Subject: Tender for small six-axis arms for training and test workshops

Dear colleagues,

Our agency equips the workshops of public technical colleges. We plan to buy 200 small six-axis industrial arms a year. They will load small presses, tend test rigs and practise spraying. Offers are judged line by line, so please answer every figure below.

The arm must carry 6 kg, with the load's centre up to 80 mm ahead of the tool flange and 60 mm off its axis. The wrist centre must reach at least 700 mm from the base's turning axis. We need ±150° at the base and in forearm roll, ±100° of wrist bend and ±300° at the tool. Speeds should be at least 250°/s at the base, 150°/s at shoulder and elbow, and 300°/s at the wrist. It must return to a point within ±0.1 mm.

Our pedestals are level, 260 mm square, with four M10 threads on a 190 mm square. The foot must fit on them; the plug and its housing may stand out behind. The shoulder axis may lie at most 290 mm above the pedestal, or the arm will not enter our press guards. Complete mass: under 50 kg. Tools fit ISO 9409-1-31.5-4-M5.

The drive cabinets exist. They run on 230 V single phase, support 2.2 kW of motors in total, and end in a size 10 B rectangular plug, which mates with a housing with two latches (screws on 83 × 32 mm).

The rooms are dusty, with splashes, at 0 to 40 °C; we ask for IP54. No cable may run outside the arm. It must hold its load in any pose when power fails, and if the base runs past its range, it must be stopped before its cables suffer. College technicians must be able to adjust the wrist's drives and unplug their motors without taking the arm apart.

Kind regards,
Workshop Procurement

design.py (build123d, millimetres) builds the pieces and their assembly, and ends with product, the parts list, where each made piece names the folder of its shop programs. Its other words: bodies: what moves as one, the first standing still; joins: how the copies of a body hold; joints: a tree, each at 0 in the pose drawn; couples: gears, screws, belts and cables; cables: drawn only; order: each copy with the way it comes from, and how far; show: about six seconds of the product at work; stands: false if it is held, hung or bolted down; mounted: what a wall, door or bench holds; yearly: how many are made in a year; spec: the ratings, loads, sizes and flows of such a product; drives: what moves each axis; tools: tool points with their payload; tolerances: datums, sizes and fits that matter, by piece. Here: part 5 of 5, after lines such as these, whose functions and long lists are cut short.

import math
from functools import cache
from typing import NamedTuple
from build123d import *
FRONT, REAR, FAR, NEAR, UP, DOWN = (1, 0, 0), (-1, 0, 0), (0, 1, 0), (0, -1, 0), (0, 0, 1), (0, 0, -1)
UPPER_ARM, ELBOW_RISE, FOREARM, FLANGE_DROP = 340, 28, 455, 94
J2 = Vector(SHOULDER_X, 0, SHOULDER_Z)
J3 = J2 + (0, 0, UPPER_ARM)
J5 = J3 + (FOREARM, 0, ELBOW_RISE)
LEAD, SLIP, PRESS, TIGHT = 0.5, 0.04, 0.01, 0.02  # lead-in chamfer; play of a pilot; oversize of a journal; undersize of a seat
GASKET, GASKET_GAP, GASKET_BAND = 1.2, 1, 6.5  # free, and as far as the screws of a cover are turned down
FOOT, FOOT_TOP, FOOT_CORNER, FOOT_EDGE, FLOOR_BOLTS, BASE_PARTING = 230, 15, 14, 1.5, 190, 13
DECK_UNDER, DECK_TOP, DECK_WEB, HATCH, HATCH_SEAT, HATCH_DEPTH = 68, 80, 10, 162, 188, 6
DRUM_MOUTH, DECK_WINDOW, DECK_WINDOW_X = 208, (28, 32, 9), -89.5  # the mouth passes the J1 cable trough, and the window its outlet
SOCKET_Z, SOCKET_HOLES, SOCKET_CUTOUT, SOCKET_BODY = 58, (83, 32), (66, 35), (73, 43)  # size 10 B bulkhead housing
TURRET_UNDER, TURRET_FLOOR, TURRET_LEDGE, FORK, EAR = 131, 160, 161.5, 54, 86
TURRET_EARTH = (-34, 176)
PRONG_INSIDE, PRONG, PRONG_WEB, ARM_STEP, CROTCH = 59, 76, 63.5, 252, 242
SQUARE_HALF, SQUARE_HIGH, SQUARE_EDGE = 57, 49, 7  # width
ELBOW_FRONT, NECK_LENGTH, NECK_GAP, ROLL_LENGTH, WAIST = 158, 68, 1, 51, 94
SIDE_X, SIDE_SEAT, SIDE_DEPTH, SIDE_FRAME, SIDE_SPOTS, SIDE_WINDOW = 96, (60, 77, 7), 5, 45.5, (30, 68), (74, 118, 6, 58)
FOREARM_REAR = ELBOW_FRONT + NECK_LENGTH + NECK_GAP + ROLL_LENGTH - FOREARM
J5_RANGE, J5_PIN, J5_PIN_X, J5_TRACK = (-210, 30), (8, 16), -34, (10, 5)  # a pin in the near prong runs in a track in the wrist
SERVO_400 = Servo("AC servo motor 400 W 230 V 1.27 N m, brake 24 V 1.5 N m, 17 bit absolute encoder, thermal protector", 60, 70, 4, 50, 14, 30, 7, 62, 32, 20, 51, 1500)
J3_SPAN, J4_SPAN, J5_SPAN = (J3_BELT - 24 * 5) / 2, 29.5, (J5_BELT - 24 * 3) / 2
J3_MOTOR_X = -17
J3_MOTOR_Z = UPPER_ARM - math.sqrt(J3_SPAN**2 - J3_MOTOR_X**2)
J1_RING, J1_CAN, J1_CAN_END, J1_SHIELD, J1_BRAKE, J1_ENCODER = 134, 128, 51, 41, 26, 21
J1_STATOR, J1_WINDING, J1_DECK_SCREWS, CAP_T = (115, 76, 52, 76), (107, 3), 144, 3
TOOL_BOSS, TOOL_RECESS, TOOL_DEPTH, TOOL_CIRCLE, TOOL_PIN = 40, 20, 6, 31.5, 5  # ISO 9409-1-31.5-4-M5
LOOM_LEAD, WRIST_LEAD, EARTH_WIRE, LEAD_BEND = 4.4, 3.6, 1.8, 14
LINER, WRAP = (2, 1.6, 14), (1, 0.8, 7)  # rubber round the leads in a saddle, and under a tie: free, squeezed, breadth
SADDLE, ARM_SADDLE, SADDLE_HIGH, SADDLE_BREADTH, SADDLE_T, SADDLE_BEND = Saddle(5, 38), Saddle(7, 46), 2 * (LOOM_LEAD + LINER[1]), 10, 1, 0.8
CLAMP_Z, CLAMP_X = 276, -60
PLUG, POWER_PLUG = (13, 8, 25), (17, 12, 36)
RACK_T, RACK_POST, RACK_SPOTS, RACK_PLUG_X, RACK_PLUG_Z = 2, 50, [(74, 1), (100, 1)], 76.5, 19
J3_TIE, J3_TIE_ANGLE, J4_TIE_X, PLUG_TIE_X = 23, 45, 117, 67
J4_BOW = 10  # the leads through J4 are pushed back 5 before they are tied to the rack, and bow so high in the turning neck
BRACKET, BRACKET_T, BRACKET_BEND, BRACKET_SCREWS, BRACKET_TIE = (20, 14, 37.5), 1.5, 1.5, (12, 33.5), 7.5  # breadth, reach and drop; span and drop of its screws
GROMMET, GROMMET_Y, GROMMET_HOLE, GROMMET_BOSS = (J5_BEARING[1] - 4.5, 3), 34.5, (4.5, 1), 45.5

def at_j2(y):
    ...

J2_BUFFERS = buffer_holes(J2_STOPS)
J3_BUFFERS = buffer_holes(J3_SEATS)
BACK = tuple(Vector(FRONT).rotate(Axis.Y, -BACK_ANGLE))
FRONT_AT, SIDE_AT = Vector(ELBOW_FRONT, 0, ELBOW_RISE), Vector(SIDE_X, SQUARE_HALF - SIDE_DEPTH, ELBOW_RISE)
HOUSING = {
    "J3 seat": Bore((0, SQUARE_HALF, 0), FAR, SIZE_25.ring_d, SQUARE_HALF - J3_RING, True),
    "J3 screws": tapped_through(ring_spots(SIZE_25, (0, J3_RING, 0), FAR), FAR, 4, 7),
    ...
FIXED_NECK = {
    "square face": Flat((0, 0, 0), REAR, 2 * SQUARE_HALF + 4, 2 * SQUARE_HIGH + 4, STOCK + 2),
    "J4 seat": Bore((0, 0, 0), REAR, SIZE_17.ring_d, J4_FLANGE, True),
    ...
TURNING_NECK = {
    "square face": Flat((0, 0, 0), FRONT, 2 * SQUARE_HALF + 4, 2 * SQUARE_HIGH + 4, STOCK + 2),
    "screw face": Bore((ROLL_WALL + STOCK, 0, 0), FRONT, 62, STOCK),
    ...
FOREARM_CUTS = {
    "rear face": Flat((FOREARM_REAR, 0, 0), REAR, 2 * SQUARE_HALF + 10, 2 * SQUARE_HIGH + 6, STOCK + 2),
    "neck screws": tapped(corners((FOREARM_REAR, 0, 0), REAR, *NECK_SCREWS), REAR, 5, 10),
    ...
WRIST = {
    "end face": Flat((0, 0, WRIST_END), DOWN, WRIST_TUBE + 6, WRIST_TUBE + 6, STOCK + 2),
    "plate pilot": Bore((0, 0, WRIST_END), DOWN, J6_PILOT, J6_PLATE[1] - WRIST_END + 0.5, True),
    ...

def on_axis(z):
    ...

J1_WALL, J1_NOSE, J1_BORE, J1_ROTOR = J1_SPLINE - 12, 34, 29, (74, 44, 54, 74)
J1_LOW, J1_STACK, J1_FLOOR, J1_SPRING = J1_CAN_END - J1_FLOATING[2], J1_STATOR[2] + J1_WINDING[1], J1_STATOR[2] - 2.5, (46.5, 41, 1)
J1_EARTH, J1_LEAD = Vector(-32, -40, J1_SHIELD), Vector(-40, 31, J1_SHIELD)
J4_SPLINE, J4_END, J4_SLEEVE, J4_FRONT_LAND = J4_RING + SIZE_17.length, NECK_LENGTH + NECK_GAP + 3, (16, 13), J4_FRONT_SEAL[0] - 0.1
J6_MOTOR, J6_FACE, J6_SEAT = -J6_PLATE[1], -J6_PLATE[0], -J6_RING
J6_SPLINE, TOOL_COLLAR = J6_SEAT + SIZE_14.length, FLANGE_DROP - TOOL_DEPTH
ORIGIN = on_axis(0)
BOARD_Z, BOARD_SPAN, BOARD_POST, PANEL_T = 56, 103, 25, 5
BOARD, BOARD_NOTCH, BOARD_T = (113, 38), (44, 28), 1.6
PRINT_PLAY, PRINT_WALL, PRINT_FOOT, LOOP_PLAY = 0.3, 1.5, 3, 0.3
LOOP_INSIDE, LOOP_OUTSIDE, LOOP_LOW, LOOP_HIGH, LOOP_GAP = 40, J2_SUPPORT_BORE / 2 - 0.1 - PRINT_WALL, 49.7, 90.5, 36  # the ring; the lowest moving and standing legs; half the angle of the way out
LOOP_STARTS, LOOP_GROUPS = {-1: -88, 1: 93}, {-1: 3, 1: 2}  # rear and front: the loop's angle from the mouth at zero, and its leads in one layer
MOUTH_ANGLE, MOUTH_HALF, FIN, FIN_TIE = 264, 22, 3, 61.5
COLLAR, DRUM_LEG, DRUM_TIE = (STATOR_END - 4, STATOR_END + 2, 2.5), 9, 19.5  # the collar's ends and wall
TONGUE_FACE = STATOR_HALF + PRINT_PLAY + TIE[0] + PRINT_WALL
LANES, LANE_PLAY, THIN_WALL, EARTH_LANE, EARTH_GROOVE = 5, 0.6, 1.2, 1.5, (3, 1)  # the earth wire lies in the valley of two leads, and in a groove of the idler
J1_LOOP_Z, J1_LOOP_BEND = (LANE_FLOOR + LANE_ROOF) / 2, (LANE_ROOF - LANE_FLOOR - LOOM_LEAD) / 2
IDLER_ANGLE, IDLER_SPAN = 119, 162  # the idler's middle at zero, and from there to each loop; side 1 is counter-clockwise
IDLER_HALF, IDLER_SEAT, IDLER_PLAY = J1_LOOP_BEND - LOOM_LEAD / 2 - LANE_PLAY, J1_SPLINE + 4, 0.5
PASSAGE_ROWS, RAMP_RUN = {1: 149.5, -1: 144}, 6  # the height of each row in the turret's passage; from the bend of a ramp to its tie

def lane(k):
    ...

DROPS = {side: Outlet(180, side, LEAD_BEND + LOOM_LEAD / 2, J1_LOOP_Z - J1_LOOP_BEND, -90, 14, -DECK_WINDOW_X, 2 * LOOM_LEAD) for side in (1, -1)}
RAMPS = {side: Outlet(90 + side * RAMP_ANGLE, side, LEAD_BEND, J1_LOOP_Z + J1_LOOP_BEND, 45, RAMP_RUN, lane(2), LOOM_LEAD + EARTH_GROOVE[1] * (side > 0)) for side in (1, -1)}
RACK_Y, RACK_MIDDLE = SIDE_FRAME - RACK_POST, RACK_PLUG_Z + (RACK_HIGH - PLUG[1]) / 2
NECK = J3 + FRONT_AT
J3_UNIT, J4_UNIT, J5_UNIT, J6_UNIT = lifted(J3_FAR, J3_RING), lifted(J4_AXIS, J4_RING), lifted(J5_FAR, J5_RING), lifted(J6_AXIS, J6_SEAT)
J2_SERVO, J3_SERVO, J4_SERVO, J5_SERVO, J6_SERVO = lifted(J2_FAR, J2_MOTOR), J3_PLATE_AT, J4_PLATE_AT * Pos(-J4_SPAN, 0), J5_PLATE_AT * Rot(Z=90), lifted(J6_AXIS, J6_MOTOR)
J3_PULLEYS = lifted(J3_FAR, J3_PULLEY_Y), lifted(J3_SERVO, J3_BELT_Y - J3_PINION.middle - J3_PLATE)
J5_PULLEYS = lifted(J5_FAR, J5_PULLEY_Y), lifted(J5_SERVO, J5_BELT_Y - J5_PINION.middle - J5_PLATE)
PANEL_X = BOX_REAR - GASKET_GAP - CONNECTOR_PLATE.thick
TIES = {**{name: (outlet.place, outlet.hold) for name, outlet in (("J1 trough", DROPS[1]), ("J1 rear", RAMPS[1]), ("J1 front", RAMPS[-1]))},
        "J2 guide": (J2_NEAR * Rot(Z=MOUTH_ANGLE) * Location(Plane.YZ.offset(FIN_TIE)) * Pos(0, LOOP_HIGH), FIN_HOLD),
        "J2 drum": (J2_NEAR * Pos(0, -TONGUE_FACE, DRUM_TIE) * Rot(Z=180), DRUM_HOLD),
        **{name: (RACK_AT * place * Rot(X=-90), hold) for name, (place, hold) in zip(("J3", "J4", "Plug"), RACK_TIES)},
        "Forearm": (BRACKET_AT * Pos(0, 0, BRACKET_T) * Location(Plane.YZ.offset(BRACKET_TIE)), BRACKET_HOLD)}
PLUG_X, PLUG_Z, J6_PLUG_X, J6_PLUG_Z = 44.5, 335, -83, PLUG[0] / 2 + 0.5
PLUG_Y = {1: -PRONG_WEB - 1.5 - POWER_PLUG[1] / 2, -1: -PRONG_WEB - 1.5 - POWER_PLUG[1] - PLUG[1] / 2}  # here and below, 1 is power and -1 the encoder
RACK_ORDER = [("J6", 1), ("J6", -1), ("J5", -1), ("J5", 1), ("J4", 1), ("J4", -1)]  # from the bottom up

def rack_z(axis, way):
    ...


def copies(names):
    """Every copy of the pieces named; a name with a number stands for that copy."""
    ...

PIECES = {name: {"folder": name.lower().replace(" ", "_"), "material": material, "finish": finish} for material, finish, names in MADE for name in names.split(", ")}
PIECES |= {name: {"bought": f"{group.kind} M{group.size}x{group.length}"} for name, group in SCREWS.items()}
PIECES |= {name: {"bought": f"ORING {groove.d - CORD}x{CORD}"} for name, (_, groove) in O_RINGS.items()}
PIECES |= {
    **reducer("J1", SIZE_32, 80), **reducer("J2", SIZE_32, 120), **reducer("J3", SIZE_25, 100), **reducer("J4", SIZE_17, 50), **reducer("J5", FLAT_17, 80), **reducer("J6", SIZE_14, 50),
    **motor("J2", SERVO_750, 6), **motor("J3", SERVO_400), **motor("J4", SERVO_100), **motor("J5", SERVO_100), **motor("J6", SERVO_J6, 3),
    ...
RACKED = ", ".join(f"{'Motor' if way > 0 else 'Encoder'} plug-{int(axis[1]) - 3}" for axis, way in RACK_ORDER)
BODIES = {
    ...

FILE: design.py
    "forearm": "Forearm, Turning neck, Turning neck screw, J4 stop, J4 stop screw, Forearm dowel, J4 hollow shaft, J4 shaft screw, J4 cable sleeve, J4 circular spline, J4 spline screw, J4 support bearing inner ring, J4 tip bearing outer ring, "
               "J5 motor plate, J5 plate screw, J5 motor stator, J5 brake, J5 encoder, J5 motor screw, J5 belt, J5 input housing, J5 spline screw, J5 circular spline, J5 input bearing outer ring, J5 retaining ring, J5 shaft seal, J5 stop pin, "
               "J4 front seal, Forearm tie bracket, Tie bracket screw, Forearm wrap, Forearm tie, Motor plug-4, Encoder plug-4, "
               "J5 support, J5 support screw, J5 support bearing inner ring, Cable clamp, Forearm clamp pad, Forearm clamp screw, Forearm cover, Forearm gasket, Forearm cover screw, Far forearm cover screw, J5 marker, J5 marker screw",
    "wrist": "Wrist body, Wrist plate, Wrist grommet, J5 tip bearing outer ring, J5 flexspline, J5 O-ring, J5 ring screw, J5 support bearing outer ring, Wrist cap, Cap gasket, Wrist cap screw, J6 motor plate, J6 plate screw, J6 shaft seal, J6 motor stator, "
             "J6 brake, J6 encoder, J6 motor screw, Earth lug-2, J6 earth screw, J6 flexspline, J6 O-ring, J6 ring screw, J6 marker, J6 marker screw",
    "flange": "Tool flange, Flange screw, J6 circular spline",
    "J1 rotor": "J1 hollow shaft, J1 seal sleeve, J1 motor rotor, J1 wave generator, J1 retaining ring, J1 shaft bearing inner ring, J1 floating bearing inner ring, J1 brake disc, J1 encoder ring, J1 encoder set screw",
    "J2 rotor": "J2 motor rotor, J2 wave generator, J2 shaft screw with thread lock",
    "J3 input": "J3 input shaft, J3 wave generator, J3 input bearing inner ring, J3 tip bearing inner ring, J3 pulley, J3 pulley set screw",
    "J3 rotor": "J3 motor rotor, J3 motor pulley, J3 motor set screw",
    "J4 input": "J4 wave generator, J4 input bearing inner ring, J4 tip bearing inner ring, J4 pulley, J4 pulley set screw",
    "J4 rotor": "J4 motor rotor, J4 motor pulley, J4 motor set screw",
    "J5 input": "J5 input shaft, J5 wave generator, J5 input bearing inner ring, J5 tip bearing inner ring, J5 pulley, J5 pulley set screw",
    "J5 rotor": "J5 motor rotor, J5 motor pulley, J5 motor set screw",
    "J6 rotor": "J6 motor rotor, J6 wave generator, J6 shaft screw with thread lock",
    "J1 idler": "J1 idler ring",
}
# The board's standoffs are clinched, and seals are made oversize: both stand as pressed
# Round seats are bonded with retaining compound; pads, the wrist plate and one half of each plug are stuck on with adhesive tape.
JOINS = {
    "press": {"J1 shaft bearing inner ring": "J1 hollow shaft", "J1 shaft bearing outer ring": "J1 motor housing", "J1 floating bearing inner ring": "J1 hollow shaft",
              "J1 seam seal": "Base", "J1 shaft seal": "J1 motor housing", "J1 cap seal": "J1 reducer cap",
              "J2 support bearing inner ring": "J2 support", "J2 shaft seal": "J2 motor adapter",
              "J3 support bearing inner ring": "J3 support", "J3 input bearing inner ring": "J3 input shaft", "J3 tip bearing inner ring": "J3 input shaft", "J3 shaft seal": "J3 hub",
              "J4 support bearing inner ring": "J4 hollow shaft", "J4 input bearing inner ring": "J4 wave generator", "J4 tip bearing inner ring": "J4 wave generator",
              "J4 rear seal": "J4 flexspline", "J4 front seal": "J4 hollow shaft",
              "J5 support bearing inner ring": "J5 support", "J5 input bearing inner ring": "J5 input shaft", "J5 tip bearing inner ring": "J5 input shaft", "J5 shaft seal": "J5 input housing",
              "Elbow dowel": "Elbow housing", "Forearm dowel": "Forearm", "J6 shaft seal": "J6 motor plate", "Board standoff": "Connector plate"},
    "glue": {"J1 motor rotor": "J1 hollow shaft", "J1 seal sleeve": "J1 hollow shaft", "J1 wave generator": "J1 hollow shaft", "J3 wave generator": "J3 input shaft", "J5 wave generator": "J5 input shaft",
             "J2 support bearing outer ring": "Upper arm", "J3 support bearing outer ring": "Elbow housing", "J4 support bearing outer ring": "Fixed neck", "J5 support bearing outer ring": "Wrist body",
             "J3 input bearing outer ring": "J3 hub", "J4 input bearing outer ring": "J4 flexspline", "J5 input bearing outer ring": "J5 input housing",
             "J3 pulley": "J3 input shaft", "J4 pulley": "J4 wave generator", "J5 pulley": "J5 input shaft", **{f"J{k} motor pulley": f"J{k} motor rotor" for k in (3, 4, 5)},
             "Stop pin": "Turret", "J5 stop pin": "Forearm", "J1 buffer": "Stop block", "Wrist plate": "Wrist body", "Wrist grommet": "Wrist body",
             "Power plug": "Upper arm", "Encoder plug-5": "Power plug-1", "Encoder plug-6": "Power plug-2", "Motor plug-4, Encoder plug-4": "Forearm", RACKED: "Plug rack",
             "Arm clamp pad": "Arm cable clamp", "Forearm clamp pad": "Cable clamp"},
    "tie": {"J2 guide wrap": "J2 cable guide", "J2 guide tie": "J2 guide wrap", "J2 drum tie": "J2 cable drum", "J3 tie, J4 tie, Plug tie": "Plug rack", "Forearm tie": "Forearm tie bracket",
            "J1 trough tie": "J1 cable trough", "J1 rear tie, J1 front tie": "J1 cable guide",
            **{f"{name} wrap": f"{name} tie" for name in ("J1 trough", "J1 rear", "J1 front", "J2 drum", "J3", "J4", "Forearm")}},
    "snap": {"J2 cap plug": "J2 reducer cap", "J1 retaining ring": "J1 hollow shaft", "J3 retaining ring": "J3 hub", "J5 retaining ring": "J5 input housing"},
}


def hinge(name, on, moves, at, axis, limits=None):
    return {"name": name, "type": "hinge", "on": on, "moves": moves, "at": list(at), "axis": list(axis)} | ({"range": limits} if limits else {})


def geared(axis, shaft, ratio, spline="flexspline"):
    return {"follows": f"{axis} {shaft}", "drive": axis, "ratio": ratio, "between": [f"{axis} wave generator-1", f"{axis} {spline}-1"], "unit": True}


def belted(axis):
    return {"follows": f"{axis} rotor", "drive": f"{axis} input", "between": copies(f"{axis} motor pulley, {axis} pulley"), "belt": f"{axis} belt-1"}


def drive(axis, rated, peak, speed):
    return {"joint": axis, "by": [f"{axis} motor stator-1", f"{axis} motor rotor-1"], "rated": rated, "peak": peak, "speed": speed, "brake": True}


def pinned(holes, *seats):
    """Two dowel holes, reamed in one set-up and held close."""
    return in_line(*seats, more=[{"at": list(spot - Vector(holes.out) * 3), "d": holes.d, "position": 0.025} for spot in holes.spots])


def in_line(*seats, more=()):
    """The seats of a reducer and of its support bearing, which two set-ups cut: the second is probed from the first."""
    return {"general": "ISO 2768-mK", "features": [*({"at": list(Vector(s.at) - Vector(s.out) * 3), "d": s.d, "position": 0.05} for s in seats), *more]}


def sized(z, d, size):
    return {"general": "ISO 2768-mK", "features": [{"at": [0, 0, z], "d": d, "size": size}]}


def put(names, way=None, travel=250):
    return {"put": copies(names)} | ({"from": [round(v, 4) for v in way], "travel": travel} if way else {})


def each(names, way, travel=250):
    return [put(name, way, travel) for name in names.split(", ")]


def group(name, first, *steps):
    return {"group": name, "steps": [put(first), *steps]}


def rings(name):
    return f"{name} bearing inner ring, {name} bearing outer ring"


def screwed_in(name, buffers):
    return [put(copy, holes.out, 20) for copy, holes in zip(copies(name), buffers.values())]


def unit(axis, *parts):
    return ", ".join(f"{axis} {part}" for part in parts)


def aside(name, numbers, first, way):
    return {"put": [f"{name}-{k}" for k in numbers], "path": [list(first), list(Vector(way) * 200)]}


def wound(name):
    # With the motor pushed in along its slots, the belt is hung on its pulley and slid onto the plain one; a spring balance then draws the motor back
    return put(name) | {"in_place": "wound"}


def tie_up(name):
    return [put(f"{name} wrap") | {"in_place": "wound"}] * bool(TIES[name][1].bundle) + [put(f"{name} tie") | {"in_place": "tied"}]


def racked():
    """Each plug is mated outside the hatch, and laid back on the rack."""
    return [put(name) | {"path": [[0, PLUG[0] + 3, 0], [20, 0, RACK_MIDDLE - 7 - rack_z(*plug)], [0, 200, 0]]} for name, plug in zip(RACKED.split(", "), RACK_ORDER)]


def tucked(name):
    """The rear edge of the hatch lies under the prong, so it goes in tilted."""
    edge = J3 + SIDE_AT + (0.5 - SIDE_SEAT[0] / 2, GASKET_GAP, 0)
    return put(name) | {"turn": {"at": list(edge), "axis": list(UP), "angle": 5}, "path": [[20, 2, 0], [0, 200, 0]]}


# The J1 loops are laid on the bench, with the turret upside down and J1 at zero: the main loom is tied to the J1 guide and threaded through the turret's floor; once the drive is on,
# its two rows are laid round the guide, folded back over the idler ring, led through the trough and tied there. Their tails go through the deck's window as the turret is lowered.
# The loom's other end is then tied to the J2 drum and threaded up the arm with its bare contacts, which then go into their plugs.
# The forearm has a loom of its own, which is tied to its bracket and threaded back through J4. The motors of J2, J3, J4 and J6 go in with their flying leads.
# To change the J4 belt: open the hatch, unplug, and draw the forearm off with both necks; the belt comes off over the plugs. Its tension is set through the hatch.
SPLINES, SERVO = ("flexspline", "circular spline"), ("motor stator", "motor rotor", "brake", "encoder")
ORDER = [
    put("Base"),
    *each("J1 seam seal, Stop block, Stop screw, J1 buffer", UP),
    group("J1 guide", "J1 cable guide", *tie_up("J1 rear"), *tie_up("J1 front")),
    group("J1 cap", "J1 reducer cap", *each("J1 cap seal, J1 cap O-ring", DOWN)),
    group("J1 shaft", "J1 hollow shaft", put("J1 motor rotor", DOWN), put(rings("J1 floating"), DOWN)),
    group("J1 housing", "J1 motor housing", put("J1 spline O-ring", UP), put(rings("J1 shaft"), DOWN), *each("J1 bearing retainer, J1 retainer screw, @J1 shaft", DOWN),
          *each("J1 seal sleeve, J1 shaft seal, J1 wave generator, J1 retaining ring", UP)),
    group("J1 shield", "J1 end shield", put("J1 wave spring", UP)),
    group("turret", "Turret", put("Stop pin", FRONT), *screwed_in("J2 buffer", J2_BUFFERS), *each("@J1 guide, J1 guide screw, @J1 cap", DOWN), put(unit("J1", *SPLINES), DOWN),
          *each("J1 ring screw, @J1 housing, J1 spline screw, J1 motor stator, @J1 shield, J1 shield screw", DOWN), put("J1 brake, J1 brake disc", DOWN),
          *each("J1 brake screw, J1 encoder ring", DOWN), put("J1 encoder set screw", FRONT), *each("J1 encoder, J1 encoder screw", DOWN),
          *each("J1 idler ring, J1 cable trough, J1 trough screw", DOWN), *tie_up("J1 trough")),
    put("@turret", UP), *each("J1 deck screw, Earth lug-1, Earth screw", DOWN),
    group("upper arm", "Upper arm", put(rings("J2 support"), NEAR), put("J2 spline O-ring", FAR), *screwed_in("J3 buffer", J3_BUFFERS)),
    put("@upper arm", UP), put(unit("J2", *SPLINES), FAR),
    group("J2 adapter", "J2 motor adapter", put("J2 shaft seal", FAR)),
    group("J2 drum", "J2 cable drum", *tie_up("J2 drum")),
    *each("@J2 adapter, J2 spline screw", NEAR), put(unit("J2", *SERVO), NEAR),
    *each("J2 motor screw, @J2 drum, J2 drum screw, J2 support, J2 support screw, J2 cable guide, J2 guide screw", NEAR), *tie_up("J2 guide"),
    group("J2 cap", "J2 reducer cap", put("J2 cap O-ring", NEAR)),
    *each("J2 wave generator, J2 shaft screw with thread lock, @J2 cap, J2 ring screw, J2 cap plug", FAR),
    group("rack", "Plug rack", put("Rack post", FAR), put("Rack screw", NEAR)),
    group("elbow", "Elbow housing", put(rings("J3 support"), NEAR), put("J3 O-ring", FAR), put(unit("J3", *SPLINES), FAR), put("J3 ring screw", FAR), put("Elbow dowel", FRONT),
          put("@rack") | {"path": [[0, -1, -2.5], [200, 0, 0]]}, put("Rack post screw", FAR)),
    put("@elbow", UP),
    group("J3 hub", "J3 hub", put("J3 shaft seal", NEAR), put(rings("J3 input"), FAR), put("J3 retaining ring", FAR), *each("J3 input shaft, J3 wave generator", NEAR), put(rings("J3 tip"), NEAR),
          put("J3 pulley", FAR), put("J3 pulley set screw", FRONT)),
    *each("@J3 hub, J3 spline screw, J3 hub screw with thread lock", FAR), *each("J3 support, J3 support screw", NEAR),
    group("J3 motor", unit("J3", *SERVO), put("J3 motor plate", FAR), put("J3 motor screw", NEAR), put("J3 motor pulley", FAR), put("J3 motor set screw", FRONT)),
    put("@J3 motor", FAR), wound("J3 belt"), put("J3 plate screw", FAR),
    group("J4 motor", unit("J4", *SERVO), put("J4 motor plate", FRONT), put("J4 motor screw", REAR), put("J4 motor pulley", FRONT), put("J4 motor set screw", FAR), wound("J4 belt")),
    group("J4 shaft", "J4 hollow shaft", put("J4 front seal", REAR)),
    group("J4 reducer", unit("J4", *SPLINES, "wave generator"), put("J4 rear seal", REAR), put(rings("J4 input"), REAR), put(rings("J4 tip"), FRONT), put("J4 pulley", REAR), put("J4 pulley set screw", FAR)),
    group("fixed neck", "Fixed neck", *each("@J4 reducer, J4 ring screw", REAR), *each("@J4 shaft, J4 spline screw", FRONT), put(rings("J4 support"), FRONT), put("J4 cable sleeve", FRONT),
          *each("J4 plate spacer, @J4 motor, J4 wave washer, J4 shoulder screw, J4 plate screw", REAR)),
    *each("@fixed neck, Fixed neck screw, Turning neck, J4 shaft screw", FRONT), *each("J4 stop, J4 stop screw", UP),
    group("J6 plate", "J6 motor plate", *each("J6 shaft seal, J6 O-ring", DOWN), *each("Earth lug-2, J6 earth screw", UP), put(unit("J6", *SERVO), UP), put("J6 motor screw", UP),
          put(unit("J6", *SPLINES, "wave generator"), DOWN), *each("J6 shaft screw with thread lock, J6 ring screw, Tool flange, Flange screw", DOWN)),
    group("wrist", "Wrist body", put("Wrist plate", NEAR), put("J5 O-ring", FAR), put(unit("J5", *SPLINES), FAR), put("J5 ring screw", FAR),
          *each("@J6 plate, J6 plate screw, J6 marker, J6 marker screw", DOWN), put("Wrist grommet", NEAR)),
    group("J5 support", "J5 support", put(rings("J5 support"), FAR)),
    group("J5 input", "J5 input housing", put("J5 shaft seal", NEAR), put(rings("J5 input"), FAR), put("J5 retaining ring", FAR), *each("J5 input shaft, J5 wave generator", NEAR), put(rings("J5 tip"), NEAR),
          put("J5 pulley", FAR), put("J5 pulley set screw", FRONT)),
    group("J5 motor", unit("J5", *SERVO), put("J5 motor plate", FAR), put("J5 motor screw", NEAR), put("J5 motor pulley", FAR), put("J5 motor set screw", DOWN)),
    group("forearm", "Forearm", put("Forearm dowel", REAR), put("@wrist", FRONT), *each("@J5 input, J5 spline screw", FAR), *each("@J5 support, J5 support screw, J5 stop pin", NEAR),
          put("@J5 motor", FAR), wound("J5 belt"), put("J5 plate screw", FAR), *each("J5 marker, J5 marker screw", FRONT), *each("Forearm tie bracket, Tie bracket screw", REAR), *tie_up("Forearm")),
    put("@forearm", FRONT), aside("Turning neck screw", (1, 4), (-25, 0, 0), FAR), aside("Turning neck screw", (2, 3), (-25, 0, 0), NEAR),
    group("connector", "Connector plate", put("Board standoff", REAR), *each("Battery board, Board screw", FRONT)),
    *each("Box gasket, @connector, Connector plate screw", REAR), put("Connector housing, Connector seal, Connector insert, Connector latch, Connector grip", REAR), put("Socket screw", REAR),
    group("arm clamp", "Arm cable clamp", put("Arm clamp pad", FAR)), group("forearm clamp", "Cable clamp", put("Forearm clamp pad", FAR)),
    *each("Hatch gasket, Bottom plate, Bottom plate screw", DOWN),
    *tie_up("J3"), *racked(), *tie_up("Plug"), *tie_up("J4"), tucked("Side gasket"), tucked("Side cover"), put("Side cover screw", FAR),
    *each("Earth lug-3, Turret earth screw, Power plug, Encoder plug-5, Encoder plug-6, Motor plug-4, Encoder plug-4, @arm clamp, Arm clamp screw, @forearm clamp, Forearm clamp screw", NEAR),
    *each("Shoulder gasket, Shoulder cover, Shoulder cover screw, Elbow gasket, Elbow cover, Elbow cover screw, Forearm gasket-1, Forearm cover-1, Forearm cover screw", NEAR),
    *each("Far shoulder gasket, Far shoulder cover, Far shoulder cover screw, Belt gasket, Belt cover, Belt cover screw, Forearm gasket-2, Forearm cover-2, Far forearm cover screw", FAR),
    *each("Back gasket, Back cover, Back cover screw", BACK), *each("Cap gasket, Wrist cap, Wrist cap screw", UP),
    *(aside(name, numbers, (0, 0, 45), way) for name in ("Floor washer", "Floor bolt") for numbers, way in (((1, 2), FAR), ((3, 4), NEAR))),
]

# Supply, all from the cabinet through the connector on the base; its two stop channels switch the drives' torque off and let all six brakes fall.
#   Motor rail, 230 V single phase, behind the cabinet's 10 A breaker: drives 1 and 2 (4.2 A rated, 13 A peak) to the 750 W motors, drive 3 (2.6 A, 8 A) to the 400 W motor,
#     drives 4 to 6 (0.9 A, 2.8 A) to the 100 W motors; each by its power lead, with three phases and earth of 0.5 mm2 (0.25 in J6's flying lead).
#     J1 and J2 use the connector's 16 A contacts, J3 to J6 those of 10 A; brakes and encoders share their returns on the 4 A contacts.
#     J2 and J3 have power plugs of 15 A, J4 to J6 of 8.5 A. Each encoder has a plug of its own, with a pole for its screens.
#   Brake rail, 24 V, 2.5 A: brake outputs 1 to 6 (0.5, 0.5, 0.35, 0.3, 0.3, 0.25 A); J1 by a lead of its own, the others by a pair in the power lead.
#   Encoder rail, 5 V, 1 A: the six drives' serial encoder inputs, each by its encoder lead. An encoder reports its motor's thermal protector; J1's has a pair in the power lead.
#   Back-up rail, 3.6 V, 0.3 mA: from the cell, through a diode against charging and 100 ohms against a short, to the connector, where it joins a pair of each encoder lead.
#   Protective earth: from the connector to the earth screws on the J1 end shield and the turret, and in its power lead to each motor's frame, which bonds its link through bare faces; a tail from the J6 motor bonds the wrist.
# A lead is no sheathed cable but six loose, greased ETFE cores of 0.05 strands in an open braid, which slide on each other as a joint bends or twists them:
#   cores of 1.3 (0.5 mm2) lay up to 3.9, as do an encoder's three screened pairs (0.14 mm2), and those of J6's flying leads to 3.2. Where leads are held or lie still, they are dry and laced.
# The loom is held on both sides of every joint, so no twist or pull reaches a plug: J1 by the ties on its trough and its guide, J2 by those on its guide and its drum,
#   J3 by the arm's clamp and the rack's rear tie, J4 by the rack's front tie and the forearm's, J5 by the forearm's clamp and the wrist's grommet.
# The spare length behind the connector plate and at the rack, which lets the plate and the plugs be drawn out, is left off
LOOP_BEND, ELBOW_Y = 14.2, RACK_Y + WRAP[1] + LOOM_LEAD
INSERT_X, LOOM_Z, FLOOR_Z, TURRET_Z, SPREAD = PANEL_X + 13, SOCKET_Z - 6, 35, 147, 1.45
SPOKE, ACROSS, J3_WAY = (Vector(FRONT).rotate(Axis.Y, -angle) for angle in (MOUTH_ANGLE, MOUTH_ANGLE + 90, J3_TIE_ANGLE))
DRUM_Z, TUNNEL_Y, CLAMP_Y, COVER_Y = -TONGUE_FACE - WRAP[1] - LOOM_LEAD, -PRONG_WEB - LOOM_LEAD - 0.3, -PRONG_WEB - SADDLE_HIGH / 2, -80.5
# The loom is a ribbon of two rows, and of three in the turret: its corners as body, place, and the way in which its columns lie. It spreads over the J1 cap, where the leads change places.
FLOOR_RUN = [("base", Vector(x, 0, z), NEAR) for x, z in ((INSERT_X, LOOM_Z), (-165, LOOM_Z), (-122, FLOOR_Z), (DECK_WINDOW_X, FLOOR_Z), (DECK_WINDOW_X, DECK_UNDER))]
TURRET_RUN = [("turret", Vector(0, -25, TURRET_Z), FRONT), ("turret", Vector(-0.5, -60, TURRET_Z), FRONT),
              *(("turret", at_j2(-LOOP_HIGH - LOOM_LEAD) + SPOKE * radius, ACROSS) for radius in (71.5, FIN_TIE))]
ARM_RUN = [("upper arm", J2 + place, across) for place, across in (
    ((0, -DRUM_TIE - WRAP[2] / 2, DRUM_Z), REAR), ((0, 7, DRUM_Z), (-1, -1, 0)), ((-34, 7, DRUM_Z), NEAR), ((-58, 7, -22), NEAR), ((-58, 2, 94), NEAR),
    ((-58, 2, 194), (0, -1, -1)), ((-57, -65, 214), DOWN), ((0, TUNNEL_Y, 218), (1, 0, -1)), ((0, TUNNEL_Y, 260), FRONT), ((0, CLAMP_Y, 267), FRONT),
    ((0, CLAMP_Y, 289), FRONT), ((0, COVER_Y, 305), FRONT), ((0, COVER_Y, UPPER_ARM), FRONT))]
LOOM = [*ARM_RUN, *(("elbow", J3 + (0, ELBOW_Y, 0) + J3_WAY * radius, J3_WAY.cross(Vector(NEAR))) for radius in (0, J3_TIE))]
REAR_WALL, TUNNEL, IN_CLAMP, UNDER_COVER = 5, 8, 10, 12  # corners of the loom
SLOTS = [(way, k) for way in (1, -1) for k in reversed(range(LANES))]  # each cell's way round J1, and its lane
CELLS = [(1.5, 0), (1.5, 1), (0.5, 1), (-0.5, 1), (-1.5, 1), (-1.5, 0), (-1.5, -1), (-0.5, -1), (-0.5, 0), (0.5, 0)]
COIL, COIL_Y, COIL_BEND = 21, -65.5, 11  # it grows by 1 in each quarter turn


def in_ribbon(ribbon, column, row):
    """The corners of one of its leads."""
    points = [point for _, point, _ in ribbon]
    ways = [(b - a).normalized() for a, b in zip(points, points[1:])]
    laid = []
    for (body, point, across), a, b in zip(ribbon, ways[:1] + ways, ways + ways[-1:]):
        plane = Plane(point, x_dir=(a + b).cross(Vector(across)).cross(a + b), z_dir=a + b)
        offset = (plane.x_dir * column + plane.y_dir * row) * LOOM_LEAD
        if (b - a).length > 0.01:
            offset += (b - a).normalized() * offset.dot((b - a).normalized()) * (1 / a.dot(plane.z_dir) - 1)
        laid.append((body, point + offset))
    return laid


def rolled(column, row, side, nest):
    """A lead's way through J2: in at the mouth, along its standing leg, round its loop, back along its moving leg, and out over the drum's tongue."""
    middle = LOOP_INSIDE + LOOP_PLAY + LOOM_LEAD
    r, high, low = middle - row * LOOM_LEAD, LOOP_HIGH + nest * LOOM_LEAD, LOOP_LOW + (2 - abs(column)) * LOOM_LEAD

    def on_drum(body, angle, z, ahead, rise=0.0):
        out = Vector(FRONT).rotate(Axis.Y, -angle)
        return body, at_j2(-z) + out * r, out.rotate(Axis.Y, -90) * side * ahead + Vector(NEAR) * rise

    def leg(body, first, last, z, ahead):
        count = math.ceil(abs(last - first) / 30)
        return [on_drum(body, first + (last - first) * k / count, z, ahead) for k in range(count + 1)]

    def bend(body, angle, z, radius, turn, ahead):
        sin, cos = math.sin(math.radians(turn)), math.cos(math.radians(turn))
        return on_drum(body, angle + side * ahead * math.degrees(radius * sin / r), z - radius * (1 - cos), ahead * cos, -sin)

    aside, apart = FIN / 2 + 1.5 * LOOM_LEAD + LEAD_BEND, middle + LOOM_LEAD / 2 + LEAD_BEND
    centre = at_j2(-high) + SPOKE * math.sqrt(apart**2 - aside**2) + ACROSS * side * aside
    entry, start = MOUTH_ANGLE + side * math.degrees(math.asin(aside / apart)), MOUTH_ANGLE + LOOP_STARTS[side]
    leave, rim = 270 + side * math.degrees((2 * LOOM_LEAD + LOOP_BEND) / r), LOOP_LOW - LOOP_BEND
    return [("turret", centre - ACROSS * side * (apart - r), -SPOKE), *leg("turret", entry, start, high, 1),
            *(bend("turret" if turn <= 90 else "upper arm", start, high, (high - low) / 2, turn, 1) for turn in (45, 90, 135)),
            *leg("upper arm", start, leave, low, -1), bend("upper arm", leave, low, low - rim, 45, -1),
            ("upper arm", J2 + (-column * LOOM_LEAD, -rim, -r - 0.3), Vector(0, 1, -0.2).normalized())]


def round_j1(way, k, cell, inward=0.0):
    """A lead's way from the connector to its cell in the turret's floor: up through the deck, along its standing leg in lane k, round its loop, back along its moving leg,
    up its ramp and in through the passage. inward: how much nearer to the idler it lies than its row."""
    r, drop, ramp, start = lane(k), DROPS[way], RAMPS[way], IDLER_ANGLE + way * IDLER_SPAN

    def on_lane(angle, z, slope):
        out = Vector(FRONT).rotate(Axis.Z, angle)
        return out * r + on_axis(z), out.rotate(Axis.Z, 90 * way) * math.cos(math.radians(slope)) + on_axis(math.sin(math.radians(slope)))

    def leg(outlet, slope):
        first = outlet.angle + way * math.degrees(math.asin(outlet.aside / r))
        count = math.ceil(abs(start - first) / 30)
        return [on_lane(first + (start - first) * n / count, outlet.level, slope) for n in range(count)]

    def bend(slope):
        sin, cos = math.sin(math.radians(slope)), math.cos(math.radians(slope))
        return on_lane(start + way * math.degrees(math.asin(J1_LOOP_BEND * sin / r)), J1_LOOP_Z - J1_LOOP_BEND * cos, slope)

    aside, apart, row = LEAD_BEND + 2 * LOOM_LEAD, lane(0) - LEAD_BEND, PASSAGE_ROWS[way]
    centre, past = Vector(-way * aside, math.sqrt(apart**2 - aside**2), row), math.degrees(math.asin(aside / apart))
    spokes = [Vector(way, 0).rotate(Axis.Z, way * (90 + past) * n / 3) for n in ((2, 1, 0) if way > 0 else (3, 2, 1, 0))]  # the upper row bends in right at its crest
    offset, z, slope = ramp.course(1, 0)
    climb = (row + ramp.level - 2 * z) / math.sin(slope)
    crest = ramp._replace(aside=2 * offset - ramp.aside - climb * math.cos(slope), level=row)
    dropped = [*(drop.at(r + drop.middle - lane(2), 1, drop.run + end * WRAP[2] / 2) for end in (0, -1)), drop.at(r, 1), drop.at(r, 0.5)]
    standing = [*((at, -heading) for at, heading in dropped), *leg(drop, 0)]
    moving = [*leg(ramp, 180)[::-1], ramp.at(r, 1), ramp.at(r, 1, climb), crest.at(r, 0)]
    laid = []
    for body, places in (("base", standing), ("J1 idler", map(bend, range(0, 181, 45))), ("turret", moving)):
        laid += [(body, at + Vector(at.X, at.Y).cross(heading).normalized() * way * inward, heading) for at, heading in places]
    laid += [("turret", centre + spoke * (r - apart) - on_axis(inward), spoke.rotate(Axis.Z, -90 * way)) for spoke in spokes]
    last = in_ribbon(TURRET_RUN, *cell)[0][1]
    middle = (laid[-1][1] + last) / 2
    spread = Vector(middle.X * SPREAD, middle.Y, TURRET_Z + (middle.Z - TURRET_Z) * SPREAD)
    return in_ribbon(FLOOR_RUN, way * (0.5 - inward / LOOM_LEAD), 2 - k)[:-1] + laid + [("turret", at, Vector(NEAR)) for at in (spread, last)]


def bowed(y, z):
    """A lead's slack between the J4 sleeve and the forearm's tie. It pays out the length that the joint's twist takes up."""
    start, end = NECK.X + J4_END, J5.X + FOREARM_REAR + BRACKET_TIE - WRAP[2] / 2
    slope = 2 * math.degrees(math.atan(2 * J4_BOW / (end - start)))
    return [("forearm", Vector(start + (end - start) * k / 4, y, J5.Z + rise) + on_axis(z).rotate(Axis.Y, -lean), Vector(FRONT).rotate(Axis.Y, -lean))
            for k, (rise, lean) in enumerate(((0, 0), (J4_BOW / 2, slope), (J4_BOW, 0), (J4_BOW / 2, -slope)))]


def in_loom(column, row, count=None):
    """A lead from the connector through J1 and J2, and on for so many corners."""
    side, nest = (-1, column) if column >= 0 else (1, -column - 1)
    across, layer = side * (1 - row), 1 - nest
    turret = in_ribbon(TURRET_RUN, across + side * FIN / 2 / LOOM_LEAD, layer)[1:-1]
    arm = in_ribbon(LOOM, column, row)[:count]
    return round_j1(*SLOTS[CELLS.index((across, layer))], (across, layer)) + turret + rolled(column, row, side, nest) + [(*arm[0], Vector(FAR)), *arm[1:]]


def lead(d, finish, bends, radius=LEAD_BEND):
    """A cable along straight runs, with an arc at each corner. A place that has a heading of its own lies on a curve."""
    ways = [(b[1] - a[1]).normalized() for a, b in zip(bends, bends[1:])]
    points = []
    for k, ((body, at, *heading), a, b) in enumerate(zip(bends, ways[:1] + ways, ways + ways[-1:])):
        reach = max(radius * math.tan(math.radians(a.get_angle(b)) / 2), 3)
        points += [(body, at, *heading)] if heading else [(body, at - a * reach, a), (body, at + b * reach, b)] if 0 < k < len(ways) else [(body, at, a)]
    return {"d": d, "finish": finish, "through": [[body, [round(v, 2) for v in at], [round(v, 4) for v in way]] for body, at, way in points]}


def on(body, origin, *places):
    return [(body, origin + place) for place in places]

def motor_leads(way, finish):
    """The power leads (way 1) or encoder leads (way -1) of J2 to J6: those of the main loom, of the forearm's loom, and the motors' flying leads."""
    row, off, pin, half, ahead = way / 2, way * LOOM_LEAD / 2, way * 5.5, PLUG[2] / 2, Vector(FRONT)
    end, outlet = (POWER_PLUG if way > 0 else PLUG)[2] / 2, J3_MOTOR_Z - SERVO_400.frame / 2 - 8

    def to_arm_plug(side):
        top = PLUG_Z + POWER_PLUG[2] / 2 + LEAD_BEND + 3
        return in_loom(2 * side, row, UNDER_COVER) + on("upper arm", J2, (2 * side * LOOM_LEAD, COVER_Y + off, top), *((side * PLUG_X, PLUG_Y[way], z) for z in (top, PLUG_Z + end)))

    def from_arm_plug(side):
        clamped = in_ribbon(LOOM, 3 * side, row)[TUNNEL:IN_CLAMP]
        return clamped + on("upper arm", J2, (3 * side * LOOM_LEAD, CLAMP_Y + off, 291), *((side * PLUG_X, PLUG_Y[way], z) for z in (307, PLUG_Z - end)))

    def to_rack(axis, column):
        *bends, (_, tie) = in_loom(column, row)
        corner = tie + J3_WAY * (J3.Z + rack_z(axis, way) - tie.Z) / J3_WAY.Z
        return bends + on("elbow", ORIGIN, corner, (J3.X + RACK_PLUG_X - half, corner.Y, corner.Z))

    def through_j4(axis, y, z):
        first, last = RACK_PLUG_X + half, J4_TIE_X - WRAP[2] / 2
        bends = on("elbow", J3 + (0, ELBOW_Y + y, 0), *((x, 0, rack_z(axis, way)) for x in (first, first + 6.3)), (last - 6.3, 0, ELBOW_RISE + z))
        tied = [("forearm", J5 + (FOREARM_REAR + BRACKET_TIE + k * WRAP[2] / 2, y, z), ahead) for k in (-1, 1)]
        return [*bends, ("elbow", J3 + (last + WRAP[2], ELBOW_Y + y, ELBOW_RISE + z), ahead), *bowed(y, z), *tied]

    wide = 114.5 - 3 * way
    leads = [
        to_arm_plug(1), to_arm_plug(-1), to_rack("J4", -1), to_rack("J5", 0), to_rack("J6", 1),
        through_j4("J5", LOOM_LEAD / 2, off) + [("forearm", J5 + (-148, 1, pin), ahead)],
        through_j4("J6", -LOOM_LEAD / 2, -off) + on("forearm", J5, (-154, -LOOM_LEAD / 2, -off), (-143, -63, -2 * off), *((x, -61, -way * J6_PLUG_Z) for x in (-112, J6_PLUG_X - half))),
        on("upper arm", J2, (-pin, -19, 48), (-pin, -19, 100), (22 - off, -34 + off, 150), (20, -62 + off, 204), (3 * LOOM_LEAD, TUNNEL_Y + off, 232)) + from_arm_plug(1),
        on("upper arm", J2, (J3_MOTOR_X - pin, 14, outlet), (J3_MOTOR_X - pin, 15.2, 110 + off), (-58 + off, 15.2, 110 + off)) + in_ribbon(LOOM, -3, row)[REAR_WALL:TUNNEL] + from_arm_plug(-1),
        on("elbow", J3, (97, pin - J4_SPAN, 52), (wide, pin - J4_SPAN, 52), (wide, 4.5, rack_z("J4", way)), (RACK_PLUG_X + half, 4.5, rack_z("J4", way))),
    ]
    # J6's leads leave the wrist through its grommet, in a spiral under the cover which J5 winds up
    y, last = COIL_Y - 2.5 * way, 6 - way
    wound_on = lambda vector, k: Vector(vector).rotate(Axis.Y, 90 * k + 180 * (way < 0))
    start = [((5.5, -28, 0), NEAR), ((GROMMET_HOLE[0], -GROMMET_Y, GROMMET_HOLE[1]), Vector(-0.3, -1, 0.3).normalized()),
             ((-1, y + COIL_BEND, 6), NEAR), ((COIL_BEND - 1, y, 6), FRONT), ((COIL, y, 6 - COIL_BEND), DOWN)]
    coil = [("wrist", J5 + wound_on(at, 0), wound_on(heading, 0)) for at, heading in start] + [("forearm", J5 + wound_on((COIL + k, y, 0), k), wound_on(DOWN, k)) for k in range(1, last + 1)]
    clamped = [(x, -SQUARE_HALF - WRIST_LEAD / 2, -way * J6_PLUG_Z) for x in (CLAMP_X + 13, J6_PLUG_X + half)]
    tail = coil + on("forearm", J5, wound_on((COIL + last, y, 0), last) - (20 + 4 * way, 0, 0), *clamped)
    return [*(lead(LOOM_LEAD, finish, bends) for bends in leads), lead(WRIST_LEAD, finish, tail, COIL_BEND)]


SIDE, OVER, BENEATH = 3 * LOOM_LEAD, LOOM_Z + LOOM_LEAD / 2, LOOM_Z - LOOM_LEAD / 2
CABLES = [
    *motor_leads(1, "orange plastic"),
    *motor_leads(-1, "grey plastic"),
    lead(LOOM_LEAD, "orange plastic", on("base", ORIGIN, (INSERT_X, SIDE, OVER), (-160, SIDE, OVER), (-112, J1_LEAD.Y + 1, LOOM_Z), (-84, J1_LEAD.Y + 1, 25), J1_LEAD - on_axis(16), J1_LEAD + on_axis(J1_STATOR[2] - J1_SHIELD))),
    lead(LOOM_LEAD, "grey plastic", on("base", ORIGIN, (INSERT_X, SIDE, BENEATH), (-150, SIDE, BENEATH), (-115, 26.5, BENEATH), (-85, 26.5, 23.5), (-18, 26.5, 23.5))),
    lead(3, "black plastic", on("base", ORIGIN, (INSERT_X, -SIDE - 1.5, OVER), (-125, -SIDE - 1.5, OVER), (-85, -25, 33), (-37.4, -25, 33))),
    lead(3, "green and yellow plastic", on("base", ORIGIN, (INSERT_X, -SIDE - 5, OVER), (-150, -SIDE - 5, OVER), (-85, J1_EARTH.Y, J1_SHIELD - 2), J1_EARTH - (14, 0, 2))),
    # The turret's earth wire rolls with the loom, whose leads grip it in the ties and are laced round it in the turret
    lead(EARTH_WIRE, "green and yellow plastic", round_j1(1, EARTH_LANE, (0, 0.5), LOOM_LEAD / 2) + in_ribbon(TURRET_RUN, 0, 0.5)[1:2] + [
        ("turret", Vector(at), Vector(heading).normalized()) for at, heading in (((8, -88, 170), (1, -10, 5)), ((1, -98, 174), REAR), ((TURRET_EARTH[0] + 14, -EAR - 2, TURRET_EARTH[1]), (-5, 1, 0)))]),
    lead(2, "green and yellow plastic", on("wrist", J5, (5.5, -24.5, -6), (5.5, -24.5, -14), (22, -24.5, -27), (22, -24.5, 2 - J6_MOTOR), (14, -24.5, 2 - J6_MOTOR)), 6),
    *(lead(1.6, colour, on("base", ORIGIN, (PANEL_X + BOARD_POST + BOARD_T + 6, y - 31, 45), (-157 - y, y - 31, 45), (-157 - y, -SIDE - 1 - y, BENEATH), (INSERT_X, -SIDE - 1 - y, BENEATH)), 6 - y)
      for colour, y in (("red plastic", -1.25), ("black plastic", 1.25))),
]

product = {
    "name": "Six-axis industrial robot arm, 6 kg",
    "yearly": 200,
    "pieces": PIECES,
    "bodies": {body: copies(names) for body, names in BODIES.items()},
    "joins": [[copy, copies(other)[0], how] for how, pairs in JOINS.items() for name, other in pairs.items() for copy in copies(name)],
    # The controller limits all six ranges; J1, J2 and J3 meet buffers within a degree past them, J5 its pin two degrees past, and J4 its stop a little over two.
    "joints": [
        hinge("J1", "base", "turret", on_axis(J1_RING), UP, [-170, 170]),
        hinge("J2", "turret", "upper arm", J2, FAR, [-100, 115]),
        hinge("J3", "upper arm", "elbow", J3, FAR, [-190, 62]),
        hinge("J4", "elbow", "forearm", NECK + (NECK_LENGTH, 0, 0), FRONT, [-155, 155]),
        hinge("J5", "forearm", "wrist", J5, FAR, list(J5_RANGE)),
        hinge("J6", "wrist", "flange", J5 - on_axis(J6_SPLINE), DOWN, [-360, 360]),
        hinge("J1 rotor", "base", "J1 rotor", on_axis(J1_WALL), UP),
        hinge("J2 rotor", "upper arm", "J2 rotor", J2_SERVO.position, FAR),
        hinge("J3 input", "upper arm", "J3 input", J3_PULLEYS[0].position, FAR),
        hinge("J3 rotor", "upper arm", "J3 rotor", J3_SERVO.position, FAR),
        hinge("J4 input", "elbow", "J4 input", J4_UNIT.position, FRONT),
        hinge("J4 rotor", "elbow", "J4 rotor", J4_SERVO.position, FRONT),
        hinge("J5 input", "forearm", "J5 input", J5_PULLEYS[0].position, FAR),
        hinge("J5 rotor", "forearm", "J5 rotor", J5_SERVO.position, FAR),
        hinge("J6 rotor", "wrist", "J6 rotor", J6_SERVO.position, DOWN),
        hinge("J1 idler", "base", "J1 idler", on_axis(IDLER_SEAT), UP),
    ],
    "couples": [
        geared("J1", "rotor", -80), geared("J2", "rotor", 120), geared("J3", "input", -100), geared("J4", "input", 51, "circular spline"), geared("J5", "input", -80), geared("J6", "rotor", 51, "circular spline"),
        belted("J3"), belted("J4"), belted("J5"),
        {"follows": "J1 idler", "drive": "J1", "ratio": 0.5, "cable": True},
    ],
    # Each torque is the lesser of the reducer's rating and the motor's torque through the gearing at 70%; the motors turn at up to 5100 rpm.
    "drives": [drive("J1", 135, 395, 300), drive("J2", 178, 459, 180), drive("J3", 87, 204, 220), drive("J4", 18, 44, 370), drive("J5", 15, 29, 370), drive("J6", 7, 23, 600)],
    "tools": [{"on": "Tool flange-1", "at": list(J5 - on_axis(FLANGE_DROP)), "payload_kg": 6}],
    "cables": CABLES,
    "order": ORDER,
    "show": [
        {"move": {"J1": -50, "J2": 40, "J3": 10, "J5": -50}, "seconds": 1.2},
        {"move": {"J2": 55, "J3": 5, "J5": -60, "J6": 90}, "seconds": 0.6},
        {"move": {"J2": 10, "J3": -10, "J5": 0}, "seconds": 0.8},
        {"move": {"J1": 130, "J2": 30, "J3": -45, "J4": 90, "J5": -130, "J6": -180}, "seconds": 1.8},
        {"move": {"J1": 0, "J2": 0, "J3": 0, "J4": 0, "J5": 0, "J6": 0}, "seconds": 1.6},
    ],
    "tolerances": {"Elbow housing": pinned(HOUSING["neck dowels"], HOUSING["J3 seat"], HOUSING["bearing seat"]), "Fixed neck": pinned(FIXED_NECK["dowels"], FIXED_NECK["J4 seat"], FIXED_NECK["bearing seat"]),
                   "Turning neck": pinned(TURNING_NECK["dowels"]), "Forearm": pinned(FOREARM_CUTS["neck dowels"]), "Wrist body": in_line(WRIST["J5 seat"], WRIST["bearing seat"]),
                   "J1 motor housing": sized(J1_STACK - 2, J1_STATOR[0], "H7"), "J1 end shield": sized(J1_STACK - 2, J1_STATOR[0] - SLIP, "h7")},
    "stands": False,
    "mounted": copies("Base, Floor bolt"),
    "spec": {"grams": 42000, "volts": 230, "watts": 2200, "ip": 54, "mates": [["Tool flange-1", f"PCD {TOOL_CIRCLE}"], ["Base-1", f"holes {FLOOR_BOLTS}"]]},
}
